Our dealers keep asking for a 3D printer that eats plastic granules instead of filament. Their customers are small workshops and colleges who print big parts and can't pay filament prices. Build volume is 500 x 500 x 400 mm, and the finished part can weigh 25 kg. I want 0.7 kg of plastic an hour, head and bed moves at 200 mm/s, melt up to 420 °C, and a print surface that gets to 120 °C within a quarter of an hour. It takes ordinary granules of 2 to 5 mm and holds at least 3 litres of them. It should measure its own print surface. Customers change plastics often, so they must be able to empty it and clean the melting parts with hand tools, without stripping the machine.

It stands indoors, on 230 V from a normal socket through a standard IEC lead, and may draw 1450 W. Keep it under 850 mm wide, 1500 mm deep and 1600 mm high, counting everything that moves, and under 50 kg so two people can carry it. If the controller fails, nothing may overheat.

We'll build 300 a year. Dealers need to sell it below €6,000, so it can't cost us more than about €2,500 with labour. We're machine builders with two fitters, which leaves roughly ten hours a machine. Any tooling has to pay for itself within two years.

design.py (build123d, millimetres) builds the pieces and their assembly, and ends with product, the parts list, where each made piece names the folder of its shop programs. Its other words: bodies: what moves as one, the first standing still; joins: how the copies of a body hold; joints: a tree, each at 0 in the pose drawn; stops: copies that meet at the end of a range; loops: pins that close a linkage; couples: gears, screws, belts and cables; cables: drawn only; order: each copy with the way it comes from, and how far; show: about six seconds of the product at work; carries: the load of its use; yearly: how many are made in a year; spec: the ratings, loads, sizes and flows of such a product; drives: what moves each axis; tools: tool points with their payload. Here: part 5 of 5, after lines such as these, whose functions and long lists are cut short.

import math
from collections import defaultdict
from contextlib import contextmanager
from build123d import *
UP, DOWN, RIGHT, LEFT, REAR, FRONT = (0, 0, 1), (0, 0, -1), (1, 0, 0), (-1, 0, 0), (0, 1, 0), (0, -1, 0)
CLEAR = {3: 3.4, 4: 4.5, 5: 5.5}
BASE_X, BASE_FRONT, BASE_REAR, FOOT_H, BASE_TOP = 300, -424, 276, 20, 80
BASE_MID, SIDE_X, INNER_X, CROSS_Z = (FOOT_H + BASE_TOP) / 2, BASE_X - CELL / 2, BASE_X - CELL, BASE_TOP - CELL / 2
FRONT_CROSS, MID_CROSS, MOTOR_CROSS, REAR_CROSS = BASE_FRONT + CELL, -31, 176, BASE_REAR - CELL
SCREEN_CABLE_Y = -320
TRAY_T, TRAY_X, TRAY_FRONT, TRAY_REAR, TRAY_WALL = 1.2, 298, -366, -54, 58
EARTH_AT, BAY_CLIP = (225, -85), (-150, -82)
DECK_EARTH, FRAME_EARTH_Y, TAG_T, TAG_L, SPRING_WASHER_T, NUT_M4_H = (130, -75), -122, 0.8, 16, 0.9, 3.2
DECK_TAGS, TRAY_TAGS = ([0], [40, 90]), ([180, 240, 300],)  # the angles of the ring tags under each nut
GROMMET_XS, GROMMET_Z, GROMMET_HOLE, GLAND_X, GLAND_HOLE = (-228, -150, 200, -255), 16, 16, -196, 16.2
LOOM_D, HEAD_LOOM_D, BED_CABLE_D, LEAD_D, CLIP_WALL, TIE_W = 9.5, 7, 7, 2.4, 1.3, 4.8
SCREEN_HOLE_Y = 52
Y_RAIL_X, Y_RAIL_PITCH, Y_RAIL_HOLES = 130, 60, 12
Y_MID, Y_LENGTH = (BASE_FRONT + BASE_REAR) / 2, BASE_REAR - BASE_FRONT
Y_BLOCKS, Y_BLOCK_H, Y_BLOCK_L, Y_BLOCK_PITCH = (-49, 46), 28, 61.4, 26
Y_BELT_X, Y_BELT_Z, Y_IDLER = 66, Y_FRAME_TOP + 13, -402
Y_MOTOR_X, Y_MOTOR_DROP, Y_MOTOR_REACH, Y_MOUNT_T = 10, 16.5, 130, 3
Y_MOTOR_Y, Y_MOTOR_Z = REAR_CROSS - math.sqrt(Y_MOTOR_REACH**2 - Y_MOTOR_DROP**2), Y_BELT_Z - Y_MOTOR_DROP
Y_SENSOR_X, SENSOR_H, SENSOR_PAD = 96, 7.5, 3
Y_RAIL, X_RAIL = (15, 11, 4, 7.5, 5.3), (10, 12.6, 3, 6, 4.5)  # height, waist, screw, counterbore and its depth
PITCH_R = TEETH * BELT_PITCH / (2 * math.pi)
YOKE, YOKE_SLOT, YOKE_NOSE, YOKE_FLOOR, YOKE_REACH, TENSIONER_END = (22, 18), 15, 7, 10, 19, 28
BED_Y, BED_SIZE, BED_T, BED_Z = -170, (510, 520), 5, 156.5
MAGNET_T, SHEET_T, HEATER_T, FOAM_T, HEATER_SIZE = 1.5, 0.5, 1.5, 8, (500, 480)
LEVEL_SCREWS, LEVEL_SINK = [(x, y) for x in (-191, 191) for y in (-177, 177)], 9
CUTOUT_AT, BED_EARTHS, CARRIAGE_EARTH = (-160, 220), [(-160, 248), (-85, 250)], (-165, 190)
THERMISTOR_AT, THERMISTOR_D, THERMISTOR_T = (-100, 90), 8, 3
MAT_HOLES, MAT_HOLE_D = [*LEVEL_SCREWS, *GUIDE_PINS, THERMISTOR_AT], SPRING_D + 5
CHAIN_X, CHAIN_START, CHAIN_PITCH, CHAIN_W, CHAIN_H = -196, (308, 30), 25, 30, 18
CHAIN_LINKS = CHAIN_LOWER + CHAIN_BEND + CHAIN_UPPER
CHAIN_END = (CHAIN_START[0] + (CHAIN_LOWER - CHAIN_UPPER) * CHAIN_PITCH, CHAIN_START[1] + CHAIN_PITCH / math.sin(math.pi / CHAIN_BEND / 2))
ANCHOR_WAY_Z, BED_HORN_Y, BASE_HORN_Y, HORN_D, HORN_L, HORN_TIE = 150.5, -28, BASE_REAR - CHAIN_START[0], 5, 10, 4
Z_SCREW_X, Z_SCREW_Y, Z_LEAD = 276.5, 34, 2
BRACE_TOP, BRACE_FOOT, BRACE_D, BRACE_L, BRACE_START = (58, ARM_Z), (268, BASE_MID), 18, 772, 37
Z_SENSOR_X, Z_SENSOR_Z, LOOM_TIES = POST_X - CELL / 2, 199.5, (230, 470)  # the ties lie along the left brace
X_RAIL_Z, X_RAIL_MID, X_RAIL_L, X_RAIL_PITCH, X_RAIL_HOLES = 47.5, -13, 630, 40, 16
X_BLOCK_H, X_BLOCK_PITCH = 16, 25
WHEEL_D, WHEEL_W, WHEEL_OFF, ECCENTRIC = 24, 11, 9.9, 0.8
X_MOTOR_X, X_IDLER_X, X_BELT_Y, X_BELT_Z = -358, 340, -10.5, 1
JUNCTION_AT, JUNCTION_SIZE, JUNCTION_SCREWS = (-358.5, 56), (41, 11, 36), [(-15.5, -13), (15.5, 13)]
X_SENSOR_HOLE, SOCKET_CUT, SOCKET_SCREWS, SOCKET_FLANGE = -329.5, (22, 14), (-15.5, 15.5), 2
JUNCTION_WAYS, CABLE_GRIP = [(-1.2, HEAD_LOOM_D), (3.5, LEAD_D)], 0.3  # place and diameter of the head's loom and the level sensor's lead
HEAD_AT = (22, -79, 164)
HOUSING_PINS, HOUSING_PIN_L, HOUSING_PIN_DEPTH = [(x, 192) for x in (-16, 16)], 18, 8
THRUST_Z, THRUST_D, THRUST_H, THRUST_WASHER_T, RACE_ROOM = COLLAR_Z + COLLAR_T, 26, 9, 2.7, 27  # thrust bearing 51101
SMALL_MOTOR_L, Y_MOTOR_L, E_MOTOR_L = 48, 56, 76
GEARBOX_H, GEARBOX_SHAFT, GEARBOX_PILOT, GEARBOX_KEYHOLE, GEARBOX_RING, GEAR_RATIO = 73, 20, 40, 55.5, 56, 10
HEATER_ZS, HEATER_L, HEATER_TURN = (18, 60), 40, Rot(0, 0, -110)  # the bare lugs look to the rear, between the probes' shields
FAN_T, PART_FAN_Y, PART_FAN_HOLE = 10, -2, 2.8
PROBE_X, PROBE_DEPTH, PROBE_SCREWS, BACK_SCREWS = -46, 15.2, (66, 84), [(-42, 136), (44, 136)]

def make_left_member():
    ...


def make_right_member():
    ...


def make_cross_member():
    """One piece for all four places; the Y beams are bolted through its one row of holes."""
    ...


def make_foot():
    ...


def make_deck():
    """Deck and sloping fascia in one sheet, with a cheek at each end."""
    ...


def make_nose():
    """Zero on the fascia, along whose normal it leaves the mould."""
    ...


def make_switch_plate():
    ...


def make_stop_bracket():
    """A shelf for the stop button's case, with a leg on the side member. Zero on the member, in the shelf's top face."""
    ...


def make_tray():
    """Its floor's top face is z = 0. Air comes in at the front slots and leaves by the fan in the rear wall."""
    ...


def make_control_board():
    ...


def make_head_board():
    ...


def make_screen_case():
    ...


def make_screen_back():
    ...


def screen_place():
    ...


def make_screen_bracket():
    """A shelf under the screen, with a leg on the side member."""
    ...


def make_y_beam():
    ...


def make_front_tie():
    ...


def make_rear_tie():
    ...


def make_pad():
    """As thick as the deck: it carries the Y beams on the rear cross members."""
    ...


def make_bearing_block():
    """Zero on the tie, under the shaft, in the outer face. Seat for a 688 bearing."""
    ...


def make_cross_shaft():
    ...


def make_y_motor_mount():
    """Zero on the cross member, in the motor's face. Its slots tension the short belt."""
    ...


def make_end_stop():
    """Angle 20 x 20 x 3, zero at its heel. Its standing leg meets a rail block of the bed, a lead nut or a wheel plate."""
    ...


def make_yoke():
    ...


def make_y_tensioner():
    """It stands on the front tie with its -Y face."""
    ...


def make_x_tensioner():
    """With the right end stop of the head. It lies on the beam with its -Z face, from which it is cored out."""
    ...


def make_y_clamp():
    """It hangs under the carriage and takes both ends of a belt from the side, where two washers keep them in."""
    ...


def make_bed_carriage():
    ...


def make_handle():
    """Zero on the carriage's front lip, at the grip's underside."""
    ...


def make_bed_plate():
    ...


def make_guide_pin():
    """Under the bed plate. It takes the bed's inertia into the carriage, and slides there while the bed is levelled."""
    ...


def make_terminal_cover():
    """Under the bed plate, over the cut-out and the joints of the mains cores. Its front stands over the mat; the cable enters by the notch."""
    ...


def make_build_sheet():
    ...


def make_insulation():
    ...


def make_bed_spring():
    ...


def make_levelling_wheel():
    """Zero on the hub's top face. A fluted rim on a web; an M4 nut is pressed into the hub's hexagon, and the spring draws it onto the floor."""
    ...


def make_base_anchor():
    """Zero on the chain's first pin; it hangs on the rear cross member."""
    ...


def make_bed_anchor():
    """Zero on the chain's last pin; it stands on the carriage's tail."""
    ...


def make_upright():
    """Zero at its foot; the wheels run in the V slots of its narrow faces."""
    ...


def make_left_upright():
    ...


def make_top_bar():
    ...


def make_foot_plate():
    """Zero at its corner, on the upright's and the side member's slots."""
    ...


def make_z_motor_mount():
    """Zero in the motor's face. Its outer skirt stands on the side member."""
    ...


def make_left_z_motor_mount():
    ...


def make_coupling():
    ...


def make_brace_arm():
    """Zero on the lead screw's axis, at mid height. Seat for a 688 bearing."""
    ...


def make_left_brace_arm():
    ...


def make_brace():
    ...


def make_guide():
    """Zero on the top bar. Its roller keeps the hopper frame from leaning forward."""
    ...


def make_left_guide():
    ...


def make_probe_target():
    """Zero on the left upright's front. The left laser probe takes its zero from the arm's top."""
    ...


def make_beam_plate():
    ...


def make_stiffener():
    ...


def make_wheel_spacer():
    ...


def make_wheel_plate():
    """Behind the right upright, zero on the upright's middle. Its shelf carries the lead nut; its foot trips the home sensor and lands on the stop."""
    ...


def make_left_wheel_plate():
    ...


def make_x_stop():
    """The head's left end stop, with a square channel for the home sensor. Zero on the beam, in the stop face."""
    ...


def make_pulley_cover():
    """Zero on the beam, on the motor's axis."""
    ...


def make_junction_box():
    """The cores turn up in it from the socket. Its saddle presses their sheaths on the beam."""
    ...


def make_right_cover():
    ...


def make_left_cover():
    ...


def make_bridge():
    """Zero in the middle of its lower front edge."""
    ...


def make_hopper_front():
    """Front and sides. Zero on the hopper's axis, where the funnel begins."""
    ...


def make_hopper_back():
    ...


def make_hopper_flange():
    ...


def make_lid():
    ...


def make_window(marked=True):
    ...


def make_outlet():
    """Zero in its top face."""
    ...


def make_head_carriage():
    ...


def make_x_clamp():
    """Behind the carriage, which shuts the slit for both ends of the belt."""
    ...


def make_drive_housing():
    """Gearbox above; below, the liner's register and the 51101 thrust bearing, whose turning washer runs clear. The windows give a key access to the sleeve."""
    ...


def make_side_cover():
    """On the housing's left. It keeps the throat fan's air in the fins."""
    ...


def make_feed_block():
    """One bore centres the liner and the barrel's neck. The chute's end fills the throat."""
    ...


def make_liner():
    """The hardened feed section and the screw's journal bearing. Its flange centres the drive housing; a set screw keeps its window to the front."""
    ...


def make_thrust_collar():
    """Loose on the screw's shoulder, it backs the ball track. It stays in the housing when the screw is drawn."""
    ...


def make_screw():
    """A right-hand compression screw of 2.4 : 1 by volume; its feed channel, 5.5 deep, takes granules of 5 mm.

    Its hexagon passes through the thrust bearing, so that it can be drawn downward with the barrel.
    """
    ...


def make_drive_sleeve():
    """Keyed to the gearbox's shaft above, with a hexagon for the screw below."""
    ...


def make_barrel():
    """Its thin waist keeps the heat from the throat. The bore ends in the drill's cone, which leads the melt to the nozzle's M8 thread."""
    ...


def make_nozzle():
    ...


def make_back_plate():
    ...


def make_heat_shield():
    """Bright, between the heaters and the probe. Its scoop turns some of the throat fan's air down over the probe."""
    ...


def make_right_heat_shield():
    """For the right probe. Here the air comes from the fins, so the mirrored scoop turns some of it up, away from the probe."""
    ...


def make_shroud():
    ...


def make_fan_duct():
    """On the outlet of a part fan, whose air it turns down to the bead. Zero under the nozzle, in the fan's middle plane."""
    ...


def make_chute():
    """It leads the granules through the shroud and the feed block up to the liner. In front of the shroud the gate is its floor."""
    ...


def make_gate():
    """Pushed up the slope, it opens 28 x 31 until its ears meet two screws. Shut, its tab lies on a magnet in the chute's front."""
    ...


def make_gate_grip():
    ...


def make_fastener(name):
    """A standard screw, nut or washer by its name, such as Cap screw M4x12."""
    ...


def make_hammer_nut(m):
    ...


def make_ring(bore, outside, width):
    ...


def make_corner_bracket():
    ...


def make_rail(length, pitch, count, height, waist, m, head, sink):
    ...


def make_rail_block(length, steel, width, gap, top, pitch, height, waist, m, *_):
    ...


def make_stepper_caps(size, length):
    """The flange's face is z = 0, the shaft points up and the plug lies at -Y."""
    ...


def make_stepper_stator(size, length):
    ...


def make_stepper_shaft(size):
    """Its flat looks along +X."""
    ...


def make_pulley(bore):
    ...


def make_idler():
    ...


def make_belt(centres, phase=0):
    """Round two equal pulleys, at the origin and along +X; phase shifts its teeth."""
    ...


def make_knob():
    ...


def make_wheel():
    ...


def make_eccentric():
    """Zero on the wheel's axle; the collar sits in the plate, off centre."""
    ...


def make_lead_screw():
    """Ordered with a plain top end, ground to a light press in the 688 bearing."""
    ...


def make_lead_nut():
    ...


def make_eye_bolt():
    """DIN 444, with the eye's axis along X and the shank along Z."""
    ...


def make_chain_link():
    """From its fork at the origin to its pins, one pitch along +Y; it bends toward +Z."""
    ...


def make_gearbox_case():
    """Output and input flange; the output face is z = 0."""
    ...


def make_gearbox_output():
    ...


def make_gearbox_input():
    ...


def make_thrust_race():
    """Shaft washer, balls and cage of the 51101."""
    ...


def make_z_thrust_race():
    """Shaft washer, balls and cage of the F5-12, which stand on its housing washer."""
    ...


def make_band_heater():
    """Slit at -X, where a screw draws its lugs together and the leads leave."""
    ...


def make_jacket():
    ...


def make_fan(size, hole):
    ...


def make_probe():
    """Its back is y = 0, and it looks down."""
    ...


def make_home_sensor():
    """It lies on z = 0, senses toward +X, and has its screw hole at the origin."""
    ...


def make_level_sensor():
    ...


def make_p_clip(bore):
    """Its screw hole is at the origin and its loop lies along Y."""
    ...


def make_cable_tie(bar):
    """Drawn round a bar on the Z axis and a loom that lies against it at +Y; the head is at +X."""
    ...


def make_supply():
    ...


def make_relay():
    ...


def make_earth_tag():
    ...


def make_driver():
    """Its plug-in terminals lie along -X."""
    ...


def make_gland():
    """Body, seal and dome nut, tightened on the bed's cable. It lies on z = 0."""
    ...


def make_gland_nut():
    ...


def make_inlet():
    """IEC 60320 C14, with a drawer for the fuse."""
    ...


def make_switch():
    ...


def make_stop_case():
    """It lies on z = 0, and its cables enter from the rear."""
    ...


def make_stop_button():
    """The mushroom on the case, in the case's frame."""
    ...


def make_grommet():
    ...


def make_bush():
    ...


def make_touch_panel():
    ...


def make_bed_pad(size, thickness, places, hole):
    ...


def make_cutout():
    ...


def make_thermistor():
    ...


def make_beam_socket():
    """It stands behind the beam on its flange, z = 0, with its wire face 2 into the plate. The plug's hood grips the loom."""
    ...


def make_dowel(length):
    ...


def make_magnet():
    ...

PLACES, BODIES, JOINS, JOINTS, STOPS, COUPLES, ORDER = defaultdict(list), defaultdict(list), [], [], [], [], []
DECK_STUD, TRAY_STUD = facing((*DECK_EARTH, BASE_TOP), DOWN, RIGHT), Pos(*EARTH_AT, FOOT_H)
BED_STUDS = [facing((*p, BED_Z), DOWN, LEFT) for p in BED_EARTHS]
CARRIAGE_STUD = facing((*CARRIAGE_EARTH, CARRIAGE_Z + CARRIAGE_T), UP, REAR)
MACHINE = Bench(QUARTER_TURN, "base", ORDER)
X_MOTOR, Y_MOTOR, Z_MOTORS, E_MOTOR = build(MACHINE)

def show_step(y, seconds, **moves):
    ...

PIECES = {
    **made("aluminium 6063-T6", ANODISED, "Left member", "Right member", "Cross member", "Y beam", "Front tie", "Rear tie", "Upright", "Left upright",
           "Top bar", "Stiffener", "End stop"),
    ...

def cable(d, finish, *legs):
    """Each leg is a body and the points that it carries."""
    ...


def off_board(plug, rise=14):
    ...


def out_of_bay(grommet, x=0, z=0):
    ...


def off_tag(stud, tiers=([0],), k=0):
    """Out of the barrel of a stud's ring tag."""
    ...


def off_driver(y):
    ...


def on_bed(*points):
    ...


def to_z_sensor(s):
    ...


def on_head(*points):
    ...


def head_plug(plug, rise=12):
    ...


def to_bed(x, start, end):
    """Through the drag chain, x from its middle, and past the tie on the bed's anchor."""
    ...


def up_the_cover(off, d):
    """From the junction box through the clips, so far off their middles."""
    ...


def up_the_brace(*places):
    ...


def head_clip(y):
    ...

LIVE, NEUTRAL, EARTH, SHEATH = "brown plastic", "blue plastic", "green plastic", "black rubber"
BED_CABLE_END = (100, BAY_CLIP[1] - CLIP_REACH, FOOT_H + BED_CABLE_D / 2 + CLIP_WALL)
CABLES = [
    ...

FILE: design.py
    cable(2.6, EARTH, ["base", *off_tag(DECK_STUD, DECK_TAGS, 1), (190, -96, 74), (255, -84, 72), (275, -94, 70), (277.5, FRAME_EARTH_Y + TAG_L, CROSS_Z)]),
    cable(2.6, EARTH, ["base", *off_tag(DECK_STUD, DECK_TAGS, 2), (170, -135, 72), (222, -200, 52), (228, -300, 34), (240, -322, 33), (252, -300, 32),
                       (246, -170, 25), *off_tag(TRAY_STUD, TRAY_TAGS, 2)[::-1]]),
    cable(2.6, EARTH, ["base", *off_tag(TRAY_STUD, TRAY_TAGS, 1), (192, -170, 26), (180, -235, 30), (183, -264, 42), (165, -272, 40)]),
    # The bed: the cores of its cable in the bay, the cable, its cores under the terminal cover, and the carriage's earth
    cable(2.6, LIVE, ["base", (152, -126, 43), (148, -114, 50), (128, -100, 36), BED_CABLE_END]),
    cable(2.6, NEUTRAL, ["base", (163, -259, 40), (172, -248, 62), (174, -130, 56), (140, -98, 30), BED_CABLE_END]),
    cable(2.6, EARTH, ["base", *off_tag(TRAY_STUD, TRAY_TAGS, 0), (150, -90, 24), BED_CABLE_END]),
    cable(BED_CABLE_D, SHEATH, *to_bed(-1.2, [BED_CABLE_END, *[(BAY_CLIP[0] + x, *BED_CABLE_END[1:]) for x in (30, 8, -8, -14)], (GLAND_X + 9, -88, 30),
                                              *[(GLAND_X, TRAY_REAR + y, FOOT_H + GROMMET_Z) for y in (-13, -8, 24, 32)], (-180, 110, 24)],
                                        on_bed((CHAIN_X - 1.2, 253, ANCHOR_WAY_Z)))),
    cable(2.6, LIVE, ["bed", *on_bed((-197, 253, 150.5), (-194, 232, 151), (-182, 221, 153), (CUTOUT_AT[0] - 11, CUTOUT_AT[1], 153.4))]),
    cable(2.6, LIVE, ["bed", *on_bed((CUTOUT_AT[0] + 11, CUTOUT_AT[1], 153.4), (-141, 216, 152), (-142, 208, 153), (-150, 206, 155))]),
    cable(2.6, NEUTRAL, ["bed", *on_bed((-198, 253, 150.5), (-199, 232, 151), (-198, 212, 155))]),
    cable(2.6, EARTH, ["bed", *on_bed((-196, 253, 150.5), (-190, 248.5, 152), *off_tag(BED_STUDS[0])[::-1])]),
    cable(2.6, EARTH, ["bed", *on_bed(*off_tag(BED_STUDS[1]), (-117, 254, 143), (-142, 246, 138), *off_tag(CARRIAGE_STUD)[::-1])]),
    # The thermistor's lead stays outside the terminal cover, clear of the mains joints.
    cable(LEAD_D, SHEATH, *to_bed(3.5, [*off_board("J8"), (-70, -106, 50), (-135, -82, 52), *out_of_bay(1, 0, 3.6), (-172, 110, 25)],
                                  on_bed((-187, 262, 146), (-184, 254, 141.5), (-182, 232, 141.5), (-150, 215, 142), (-124, 160, 145), (-104, 100, 145),
                                         (*THERMISTOR_AT, BED_Z - THERMISTOR_T)))),
    # In the base
    cable(3.4, "red plastic", ["base", (165, -322, 40), (164, -320, 60), (120, -300, 68), (-10, -226, 62),
                               *[(x + 2.5, y, z) for x, y, z in off_board("J1")[::-1]]]),
    cable(3.4, SHEATH, ["base", (165, -305, 40), (164, -303, 60), (120, -288, 64), (-18, -222, 58),
                        *[(x - 2.5, y, z) for x, y, z in off_board("J1")[::-1]]]),
    cable(3, SHEATH, ["base", *off_board("J9"), (0, -158, 60), (90, -146, 60), (108, -140, 43)]),
    cable(4, SHEATH, ["base", *off_board("J14", 20), (-16, -198, 62), *off_driver(-37)[::-1]]),
    cable(3, SHEATH, ["base", *off_board("J13"), (-62, -180, 60), (-12, -146, 66), *off_driver(26)[::-1]]),
    cable(5, SHEATH, ["base", *off_driver(-20), (-16, -178, 72), (-120, -150, 72), (-178, -132, 68), (-200, -118, 66)]),
    cable(2.4, SHEATH, ["base", *off_board("J10"), (-34, -120, 56), (-48, -80, 64), (-51, -65.2, 64.5)]),
    cable(5, SHEATH, ["base", *off_board("J11", 20), (-4, -172, 68), (150, -200, 72), (200, -262, 66), (245, -316, 54),
                      *[(x, SCREEN_CABLE_Y, BASE_MID) for x in (268, 277, 303, 318)],
                      *[(screen_place() * Pos(0, SCREEN_HOLE_Y, z)).position for z in (-42, -12)]]),
    cable(4, SHEATH, ["base", *off_board("J3"), (-135, -98, 56), *out_of_bay(1, -2.5), (-120, 10, 38), (-60, 50, 62), (-41.5, 76, 95),
                      (-41.5, 93.8, Y_MOTOR_Z)]),
    cable(3, SHEATH, ["base", *off_board("J6"), (-85, -105, 58), (-135, -84, 48), *out_of_bay(1, 2.5), (-100, 20, 34), (50, 185, 42), (78, 214, 80),
                      (78, 236, 108), (89, 246, 108)]),
    cable(4, SHEATH, ["base", *off_board("J5"), (-60, -112, 64), (150, -104, 62), (196, -92, 42), *out_of_bay(2, 0, 2), (240, 50, 40), (268, 92, 72), (Z_SCREW_X, 78, 100),
                      (Z_SCREW_X, 60.2, 101)]),
    cable(4, SHEATH, ["base", *off_board("J4"), (-130, -108, 66), (-232, -98, 56), *out_of_bay(3, 0, 2), (-255, 50, 44), (-268, 92, 72),
                      (-Z_SCREW_X, 78, 100), (-Z_SCREW_X, 60.2, 101)]),
    cable(3, SHEATH, ["base", *off_board("J7"), (-90, -112, 70), (-215, -106, 72), (-252, -92, 42), *out_of_bay(3, 0, -2.5), *to_z_sensor(-1)]),
    cable(3, SHEATH, ["base", *off_board("J12"), (-20, -112, 62), (150, -108, 58), (198, -94, 37), *out_of_bay(2, 0, -2.5), *to_z_sensor(1)]),
    # To the beam: tied behind the left brace, and from there in a hanging loop that is long enough for the whole lift
    cable(LOOM_D, SHEATH, ["base", *off_board("J2"), (-200, -118, 66), *out_of_bay(0), (-245, 150, 32), (-264, 212, 54), (-270, 224, 90), (-280, 244, 140),
                           *up_the_brace(190, *LOOM_TIES),
                           (-315, 154, 528), (-321, 138, 524)],
          ["beam", (-324, 108, 335), (-327, 100, 312), (-338, 78, 308), (-353, 54, 334), (-358.5, 26, 344.5), (-358.5, -2, 344.5)]),
    cable(3, SHEATH, ["beam", (-367, -2, 340), (-367, 8, 338), (-360, 25, 330), (X_MOTOR_X, 27.5, 315.7)]),
    cable(LEAD_D, SHEATH, ["beam", (-350, -2, 340), (-348, 7, 338), (-334, 8, 310), (-330, -3, 272), (X_SENSOR_HOLE, -14, 267.5),
                           (X_SENSOR_HOLE, -27, 267.5), (X_SENSOR_HOLE, -34, 267.5), (-328, -37, 267.5)]),
    *[cable(1.8, finish, ["beam", (JUNCTION_AT[0] + x, -18, 341), (JUNCTION_AT[0] + x, -23, 342.5), (JUNCTION_AT[0] + x, -25, 352)])
      for x, finish in ((-2.2, "red plastic"), (-0.2, SHEATH))],
    cable(2.4, SHEATH, ["beam", *up_the_cover(*JUNCTION_WAYS[1]), (-135, -20, 900), (-105, 5, 888), (-55, 24, 885.5), (-35, 18, 885.5), (-35, 8, 885.5)]),
    # To the head: it hangs free between the clips on the bridge and on the head, in the same knee as the hose
    cable(HEAD_LOOM_D, SHEATH, ["beam", *up_the_cover(*JUNCTION_WAYS[0]), (-124, -24, 908), (-106, -26, 868), (-70, -34, 830), (-44, -50, 797), (-28, -78, 760),
                                (-21, -104, 722), (-19, -138, 684), (-21, -206, 648), (-25, -244, 620),
                                (-26, -247, 596), (-21, -228, 572)],
          on_head((-24, -64, 298), (-33, -44, 256), *map(head_clip, (-11, -6, 6, 11)), (-37, 26, 250), (-18, 40, 256), (24, 42, 264), (47, 22, 266),
                  (51, 3, 248), (51, 2, 228), *head_plug("J1", 14))),
    cable(5, SHEATH, on_head((0, 33.2, 380.5), (2, 48, 372), (12, 50, 320), (6, 44, 274), (-18, 40, 256))),
    *[cable(3, "glass fibre", on_head((HEATER_TURN * Pos(-21, -4, z + HEATER_L - 4)).position, (k - 1, 26, z + HEATER_L + 2), (2 + k, 26, 108 - k),
                                      (22, 22, 112 - k), (36 + k, 8, 124), (40 + k, 0, 155), *head_plug(plug)))
      for z, k, plug in zip(HEATER_ZS, (0, 4), ("J2", "J3"))],
    # The leads from the head's left side cross in front of the feed block, where the air is cool.
    cable(3, SHEATH, on_head((PROBE_X, 21, 90), (PROBE_X, 17, 99), (-44, -10, 102), (-36, -22, 118), (0, -25, 134), (40, -16, 140), (50, 0, 165), *head_plug("J4"))),
    cable(LEAD_D, SHEATH, on_head((-58, -12, 104), (-56, -21, 101), (-36, -26, 114), (0, -26, 130), (44, -16, 135), (46, -2, 155), *head_plug("J5"))),
    cable(LEAD_D, SHEATH, on_head((-55, -14.5, 25), (-55, -21, 32), (-52, -26, 80), (-32, -27, 112), (0, -27, 126), (48, -16, 130), (54, -2, 152), *head_plug("J6"))),
    cable(LEAD_D, SHEATH, on_head((55, -14.5, 25), (56, -21, 32), (58, -18, 56), (60, -4, 120), *head_plug("J7"))),
    cable(3, SHEATH, on_head((-PROBE_X, 21, 90), (47, 18, 98), (55, 13, 112), (53, 9, 135), *head_plug("J8"))),
]


def copies(name, piece):
    return [place * piece for place in PLACES[name]]


if __name__ == "__main__":
    assembly = Compound(children=[
        *copies("Left member", make_left_member()),  # Left member
        *copies("Right member", make_right_member()),  # Right member
        *copies("Cross member", make_cross_member()),  # Cross member
        *copies("Y beam", make_y_beam()),  # Y beam
        *copies("Front tie", make_front_tie()),  # Front tie
        *copies("Rear tie", make_rear_tie()),  # Rear tie
        *copies("Upright", make_upright()),  # Upright
        *copies("Left upright", make_left_upright()),  # Left upright
        *copies("Top bar", make_top_bar()),  # Top bar
        *copies("Stiffener", make_stiffener()),  # Stiffener
        *copies("End stop", make_end_stop()),  # End stop
        *copies("Deck", make_deck()),  # Deck
        *copies("Switch plate", make_switch_plate()),  # Switch plate
        *copies("Tray", make_tray()),  # Tray
        *copies("Screen bracket", make_screen_bracket()),  # Screen bracket
        *copies("Stop bracket", make_stop_bracket()),  # Stop bracket
        *copies("Pad", make_pad()),  # Pad
        *copies("Y motor mount", make_y_motor_mount()),  # Y motor mount
        *copies("Handle", make_handle()),  # Handle
        *copies("Z motor mount", make_z_motor_mount()),  # Z motor mount
        *copies("Left Z motor mount", make_left_z_motor_mount()),  # Left Z motor mount
        *copies("Wheel plate", make_wheel_plate()),  # Wheel plate
        *copies("Left wheel plate", make_left_wheel_plate()),  # Left wheel plate
        *copies("Pulley cover", make_pulley_cover()),  # Pulley cover
        *copies("Right cover", make_right_cover()),  # Right cover
        *copies("Left cover", make_left_cover()),  # Left cover
        *copies("Bridge", make_bridge()),  # Bridge
        *copies("Hopper front", make_hopper_front()),  # Hopper front
        *copies("Hopper back", make_hopper_back()),  # Hopper back
        *copies("Hopper flange", make_hopper_flange()),  # Hopper flange
        *copies("Lid", make_lid()),  # Lid
        *copies("Back plate", make_back_plate()),  # Back plate
        *copies("Shroud", make_shroud()),  # Shroud
        *copies("Side cover", make_side_cover()),  # Side cover
        *copies("Gate", make_gate()),  # Gate
        *copies("Foot plate", make_foot_plate()),  # Foot plate
        *copies("Bed carriage", make_bed_carriage()),  # Bed carriage
        *copies("Bed plate", make_bed_plate()),  # Bed plate
        *copies("Beam plate", make_beam_plate()),  # Beam plate
        *copies("Bearing block", make_bearing_block()),  # Bearing block
        *copies("Yoke", make_yoke()),  # Yoke
        *copies("Brace arm", make_brace_arm()),  # Brace arm
        *copies("Left brace arm", make_left_brace_arm()),  # Left brace arm
        *copies("Brace", make_brace()),  # Brace
        *copies("Wheel spacer", make_wheel_spacer()),  # Wheel spacer
        *copies("Head carriage", make_head_carriage()),  # Head carriage
        *copies("Drive housing", make_drive_housing()),  # Drive housing
        *copies("Gate grip", make_gate_grip()),  # Gate grip
        *copies("Heat shield", make_heat_shield()),  # Heat shield
        *copies("Right heat shield", make_right_heat_shield()),  # Right heat shield
        *copies("Coupling", make_coupling()),  # Coupling
        *copies("Feed block", make_feed_block()),  # Feed block
        *copies("Nose", make_nose()),  # Nose
        *copies("Screen case", make_screen_case()),  # Screen case
        *copies("Screen back", make_screen_back()),  # Screen back
        *copies("Y tensioner", make_y_tensioner()),  # Y tensioner
        *copies("X tensioner", make_x_tensioner()),  # X tensioner
        *copies("Y clamp", make_y_clamp()),  # Y clamp
        *copies("X clamp", make_x_clamp()),  # X clamp
        *copies("Base anchor", make_base_anchor()),  # Base anchor
        *copies("Bed anchor", make_bed_anchor()),  # Bed anchor
        *copies("Guide", make_guide()),  # Guide
        *copies("Left guide", make_left_guide()),  # Left guide
        *copies("Probe target", make_probe_target()),  # Probe target
        *copies("X stop", make_x_stop()),  # X stop
        *copies("Junction box", make_junction_box()),  # Junction box
        *copies("Outlet", make_outlet()),  # Outlet
        *copies("Chute", make_chute()),  # Chute
        *copies("Fan duct", make_fan_duct()),  # Fan duct
        *copies("Levelling wheel", make_levelling_wheel()),  # Levelling wheel
        *copies("Foot", make_foot()),  # Foot
        *copies("Cross shaft", make_cross_shaft()),  # Cross shaft
        *copies("Build sheet", make_build_sheet()),  # Build sheet
        *copies("Bed spring", make_bed_spring()),  # Bed spring
        *copies("Window", make_window()),  # Window
        *copies("Screw", make_screw()),  # Screw
        *copies("Drive sleeve", make_drive_sleeve()),  # Drive sleeve
        *copies("Barrel", make_barrel()),  # Barrel
        *copies("Liner", make_liner()),  # Liner
        *copies("Thrust collar", make_thrust_collar()),  # Thrust collar
        *copies("Guide pin", make_guide_pin()),  # Guide pin
        *copies("Terminal cover", make_terminal_cover()),  # Terminal cover
        *copies("Nozzle", make_nozzle()),  # Nozzle
        *copies("Control board", make_control_board()),  # Control board
        *copies("Head board", make_head_board()),  # Head board
        *copies("Y rail", make_rail(Y_LENGTH, Y_RAIL_PITCH, Y_RAIL_HOLES, *Y_RAIL)),  # Y rail
        *copies("Y block", make_rail_block(Y_BLOCK_L, 39.4, 34, 4.3, Y_BLOCK_H, Y_BLOCK_PITCH, *Y_RAIL)),  # Y block
        *copies("X rail", make_rail(X_RAIL_L, X_RAIL_PITCH, X_RAIL_HOLES, *X_RAIL)),  # X rail
        *copies("X block", make_rail_block(58.8, 43.4, 32, 4, X_BLOCK_H, X_BLOCK_PITCH, *X_RAIL)),  # X block
        *copies("Small motor caps", make_stepper_caps(17, SMALL_MOTOR_L)),  # Small motor caps
        *copies("Small motor stator", make_stepper_stator(17, SMALL_MOTOR_L)),  # Small motor stator

        *copies("Small motor shaft", make_stepper_shaft(17)),  # Small motor shaft
        *copies("Y motor caps", make_stepper_caps(23, Y_MOTOR_L)),  # Y motor caps
        *copies("Y motor stator", make_stepper_stator(23, Y_MOTOR_L)),  # Y motor stator
        *copies("Y motor shaft", make_stepper_shaft(23)),  # Y motor shaft
        *copies("Extruder motor caps", make_stepper_caps(23, E_MOTOR_L)),  # Extruder motor caps
        *copies("Extruder motor stator", make_stepper_stator(23, E_MOTOR_L)),  # Extruder motor stator
        *copies("Extruder motor shaft", make_stepper_shaft(23)),  # Extruder motor shaft
        *copies("Gearbox case", make_gearbox_case()),  # Gearbox case
        *copies("Gearbox ring", make_ring(42, GEARBOX_RING, 23)),  # Gearbox ring
        *copies("Gearbox output", make_gearbox_output()),  # Gearbox output
        *copies("Gearbox input", make_gearbox_input()),  # Gearbox input
        *copies("Pulley 5", make_pulley(5)),  # Pulley 5
        *copies("Pulley 8", make_pulley(8)),  # Pulley 8
        *copies("Idler", make_idler()),  # Idler
        *copies("Idler core", make_ring(5, 7.1, YOKE_SLOT)),  # Idler core
        *copies("Idler pin", make_dowel(YOKE[0])),  # Idler pin
        *copies("Housing pin", make_dowel(HOUSING_PIN_L)),  # Housing pin
        *copies("Knob", make_knob()),  # Knob
        *copies("X belt", make_belt(X_IDLER_X - X_MOTOR_X)),  # X belt
        *copies("Y belt", make_belt(REAR_CROSS - Y_IDLER)),  # Y belt
        *copies("Drive belt", make_belt(Y_MOTOR_REACH, PITCH_R * math.asin(Y_MOTOR_DROP / Y_MOTOR_REACH))),  # Drive belt
        *copies("Bearing 688 inner", make_ring(8, 10.6, 5)),  # Bearing 688 inner
        *copies("Bearing 688 outer", make_ring(10.6, 16, 5)),  # Bearing 688 outer
        *copies("Bearing 623 inner", make_ring(3, 5.2, 4)),  # Bearing 623 inner
        *copies("Bearing 623 outer", make_ring(5.2, 10, 4)),  # Bearing 623 outer
        *copies("Shim", make_ring(8, 11, 0.5)),  # Shim
        *copies("Thrust race", make_thrust_race()),  # Thrust race
        *copies("Thrust washer", make_ring(13, THRUST_D, THRUST_WASHER_T)),  # Thrust washer
        *copies("Z thrust race", make_z_thrust_race()),  # Z thrust race
        *copies("Z thrust washer", make_ring(5.2, 12, 1.2)),  # Z thrust washer
        *copies("V wheel", make_wheel()),  # V wheel
        *copies("V wheel core", make_ring(5, 8.1, WHEEL_W)),  # V wheel core
        *copies("Eccentric", make_eccentric()),  # Eccentric
        *copies("Lead screw", make_lead_screw()),  # Lead screw
        *copies("Lead nut", make_lead_nut()),  # Lead nut
        *copies("Eye bolt", make_eye_bolt()),  # Eye bolt
        *copies("Corner bracket", make_corner_bracket()),  # Corner bracket
        *copies("Chain link", make_chain_link()),  # Chain link
        *copies("Band heater", make_band_heater()),  # Band heater
        *copies("Jacket", make_jacket()),  # Jacket
        *copies("Fan 40", make_fan(40, 3.5)),  # Fan 40
        *copies("Fan 25", make_fan(25, PART_FAN_HOLE)),  # Fan 25
        *copies("Laser probe", make_probe()),  # Laser probe
        *copies("Home sensor", make_home_sensor()),  # Home sensor
        *copies("Level sensor", make_level_sensor()),  # Level sensor
        *copies("Sensor pad", make_ring(CLEAR[3], 10, SENSOR_PAD)),  # Sensor pad
        *copies("Cable clip", make_p_clip(LOOM_D)),  # Cable clip
        *copies("Small cable clip", make_p_clip(HEAD_LOOM_D)),  # Small cable clip
        *copies("Cable tie", make_cable_tie(BRACE_D)),  # Cable tie
        *copies("Short cable tie", make_cable_tie(HORN_D)),  # Short cable tie
        *copies("Power supply", make_supply()),  # Power supply
        *copies("Bed relay", make_relay()),  # Bed relay
        *copies("Extruder driver", make_driver()),  # Extruder driver
        *copies("Cable gland", make_gland()),  # Cable gland
        *copies("Gland nut", make_gland_nut()),  # Gland nut
        *copies("Spring washer", make_ring(4.1, 7.6, SPRING_WASHER_T)),  # Spring washer
        *copies("Earth tag", make_earth_tag()),  # Earth tag
        *copies("Mains inlet", make_inlet()),  # Mains inlet
        *copies("Mains switch", make_switch()),  # Mains switch
        *copies("Stop case", make_stop_case()),  # Stop case
        *copies("Stop button", make_stop_button()),  # Stop button
        *copies("Cable bush", make_bush()),  # Cable bush
        *copies("Grommet", make_grommet()),  # Grommet
        *copies("Touch panel", make_touch_panel()),  # Touch panel
        *copies("Bed heater", make_bed_pad(HEATER_SIZE, HEATER_T, MAT_HOLES, MAT_HOLE_D)),  # Bed heater
        *copies("Magnet sheet", make_bed_pad(BED_SIZE, MAGNET_T, LEVEL_SCREWS, LEVEL_SINK)),  # Magnet sheet
        *copies("Insulation", make_insulation()),  # Insulation
        *copies("Thermal cut-out", make_cutout()),  # Thermal cut-out
        *copies("Bed thermistor", make_thermistor()),  # Bed thermistor
        *copies("Beam socket", make_beam_socket()),  # Beam socket
        *copies("Gate magnet", make_magnet()),  # Gate magnet
        *copies("Hammer nut M3", make_hammer_nut(3)),  # Hammer nut M3
        *copies("Hammer nut M4", make_hammer_nut(4)),  # Hammer nut M4
        *copies("Hammer nut M5", make_hammer_nut(5)),  # Hammer nut M5
        *copies("Button screw M3x5", make_fastener("Button screw M3x5")),  # Button screw M3x5
        *copies("Button screw M3x6", make_fastener("Button screw M3x6")),  # Button screw M3x6
        *copies("Button screw M3x8", make_fastener("Button screw M3x8")),  # Button screw M3x8
        *copies("Button screw M3x16", make_fastener("Button screw M3x16")),  # Button screw M3x16
        *copies("Button screw M4x6", make_fastener("Button screw M4x6")),  # Button screw M4x6
        *copies("Button screw M4x8", make_fastener("Button screw M4x8")),  # Button screw M4x8
        *copies("Button screw M4x10", make_fastener("Button screw M4x10")),  # Button screw M4x10
        *copies("Button screw M4x12", make_fastener("Button screw M4x12")),  # Button screw M4x12
        *copies("Button screw M4x16", make_fastener("Button screw M4x16")),  # Button screw M4x16
        *copies("Button screw M5x8", make_fastener("Button screw M5x8")),  # Button screw M5x8
        *copies("Button screw M5x10", make_fastener("Button screw M5x10")),  # Button screw M5x10
        *copies("Button screw M5x30", make_fastener("Button screw M5x30")),  # Button screw M5x30
        *copies("Button screw M5x50", make_fastener("Button screw M5x50")),  # Button screw M5x50
        *copies("Cap screw M3x5", make_fastener("Cap screw M3x5")),  # Cap screw M3x5
        *copies("Cap screw M3x6", make_fastener("Cap screw M3x6")),  # Cap screw M3x6
        *copies("Cap screw M3x8", make_fastener("Cap screw M3x8")),  # Cap screw M3x8
        *copies("Cap screw M3x10", make_fastener("Cap screw M3x10")),  # Cap screw M3x10
        *copies("Cap screw M3x16", make_fastener("Cap screw M3x16")),  # Cap screw M3x16
        *copies("Cap screw M3x20", make_fastener("Cap screw M3x20")),  # Cap screw M3x20
        *copies("Cap screw M4x8", make_fastener("Cap screw M4x8")),  # Cap screw M4x8
        *copies("Cap screw M4x10", make_fastener("Cap screw M4x10")),  # Cap screw M4x10
        *copies("Cap screw M4x12", make_fastener("Cap screw M4x12")),  # Cap screw M4x12
        *copies("Cap screw M4x14", make_fastener("Cap screw M4x14")),  # Cap screw M4x14
        *copies("Cap screw M4x65", make_fastener("Cap screw M4x65")),  # Cap screw M4x65
        *copies("Cap screw M5x10", make_fastener("Cap screw M5x10")),  # Cap screw M5x10
        *copies("Cap screw M5x12", make_fastener("Cap screw M5x12")),  # Cap screw M5x12
        *copies("Cap screw M5x16", make_fastener("Cap screw M5x16")),  # Cap screw M5x16
        *copies("Cap screw M5x20", make_fastener("Cap screw M5x20")),  # Cap screw M5x20
        *copies("Cap screw M5x25", make_fastener("Cap screw M5x25")),  # Cap screw M5x25
        *copies("Cap screw M5x45", make_fastener("Cap screw M5x45")),  # Cap screw M5x45
        *copies("Cap screw M5x65", make_fastener("Cap screw M5x65")),  # Cap screw M5x65
        *copies("Clinch nut M3", make_fastener("Clinch nut M3")),  # Clinch nut M3
        *copies("Clinch nut M4", make_fastener("Clinch nut M4")),  # Clinch nut M4
        *copies("Clinch stud M3x6", make_fastener("Clinch stud M3x6")),  # Clinch stud M3x6
        *copies("Clinch stud M4x16", make_fastener("Clinch stud M4x16")),  # Clinch stud M4x16
        *copies("Countersunk screw M3x8", make_fastener("Countersunk screw M3x8")),  # Countersunk screw M3x8
        *copies("Countersunk screw M4x12", make_fastener("Countersunk screw M4x12")),  # Countersunk screw M4x12
        *copies("Countersunk screw M4x50", make_fastener("Countersunk screw M4x50")),  # Countersunk screw M4x50
        *copies("Lock nut M3", make_fastener("Lock nut M3")),  # Lock nut M3
        *copies("Lock nut M4", make_fastener("Lock nut M4")),  # Lock nut M4
        *copies("Lock nut M5", make_fastener("Lock nut M5")),  # Lock nut M5
        *copies("Nut M3", make_fastener("Nut M3")),  # Nut M3
        *copies("Nut M4", make_fastener("Nut M4")),  # Nut M4
        *copies("Nut M5", make_fastener("Nut M5")),  # Nut M5
        *copies("Set screw M3x4", make_fastener("Set screw M3x4")),  # Set screw M3x4
        *copies("Set screw M4x5", make_fastener("Set screw M4x5")),  # Set screw M4x5
        *copies("Set screw M4x16", make_fastener("Set screw M4x16")),  # Set screw M4x16
        *copies("Standoff M3x8", make_fastener("Standoff M3x8")),  # Standoff M3x8
        *copies("Tapping screw 2.2x9.5", make_fastener("Tapping screw 2.2x9.5")),  # Tapping screw 2.2x9.5
        *copies("Tapping screw 2.2x16", make_fastener("Tapping screw 2.2x16")),  # Tapping screw 2.2x16
        *copies("Tapping screw 2.9x6.5", make_fastener("Tapping screw 2.9x6.5")),  # Tapping screw 2.9x6.5
        *copies("Tapping screw 2.9x9.5", make_fastener("Tapping screw 2.9x9.5")),  # Tapping screw 2.9x9.5
        *copies("Tapping screw 2.9x13", make_fastener("Tapping screw 2.9x13")),  # Tapping screw 2.9x13
        *copies("Tapping screw 2.9x16", make_fastener("Tapping screw 2.9x16")),  # Tapping screw 2.9x16
        *copies("Thin nut M12x1", make_fastener("Thin nut M12x1")),  # Thin nut M12x1
        *copies("Washer M3", make_fastener("Washer M3")),  # Washer M3
        *copies("Washer M5", make_fastener("Washer M5")),  # Washer M5
    ])

product = {
    "name": "Pellet-fed Cartesian 3D printer, 500 x 500 x 400",
    "yearly": 300,
    "pieces": PIECES,
    "bodies": dict(BODIES),
    # Screws in metal without a lock nut, and all set screws, go in with thread locker; the barrel's and the nozzle's with anti-seize
    "joins": JOINS,
    "joints": JOINTS,
    "stops": STOPS,
    "loops": [{"between": [f"link {CHAIN_LINKS}", "bed"], "at": MACHINE.point((CHAIN_X, *CHAIN_END)), "axis": MACHINE.way(RIGHT)}],
    "couples": COUPLES,
    # Peak is the motors' holding torque, which their drivers reach at rest; rated is half of it, which they keep to top speed on 24 V.
    # The lead screws pass on 30%, and hold the beam without power.
    "drives": [
        {"joint": "x", "by": X_MOTOR, "rated": 43, "peak": 86, "speed": 220},
        {"joint": "y", "by": Y_MOTOR, "rated": 94, "peak": 188, "speed": 220},
        *[{"joint": "z", "by": motor, "rated": 260, "peak": 520, "speed": 10} for motor in Z_MOTORS],
        {"joint": "screw", "by": E_MOTOR, "rated": 9, "peak": 18, "speed": 360},
    ],
    "tools": [{"on": "Build sheet-1", "at": MACHINE.point((0, BED_Y, BED_Z + BED_T + MAGNET_T + SHEET_T)), "payload_kg": 25},
              {"on": "Nozzle-1", "at": MACHINE.point(HEAD_AT), "payload_kg": 0}],
    "cables": CABLES,
    "order": ORDER,
    "show": [
        show_step(0, 0.7, x=-150, screw=180),
        *[show_step(y, 0.25, screw=220 + 1.6 * y) for y in range(25, 276, 50)],
        show_step(275, 1.3, x=130, screw=1100),
        *[show_step(y, 0.25, screw=1540 - 1.6 * y) for y in range(225, -26, -50)],
        show_step(-25, 1.4, x=0, z=220),
    ],
    "carries": [{"on": ["Build sheet-1"], "newtons": 245}],
    "spec": {"grams": 42400, "volts": 230, "watts": 1450,
             "hot": {"Band heater-1": 360, "Band heater-2": 420, "Bed heater-1": 120, "Thermal cut-out-1": 120, "Insulation-1": 80},
             "loads": [{"in": "Barrel-1", "bar": 100}, {"joint": "screw", "newton_metres": 9}]},
}
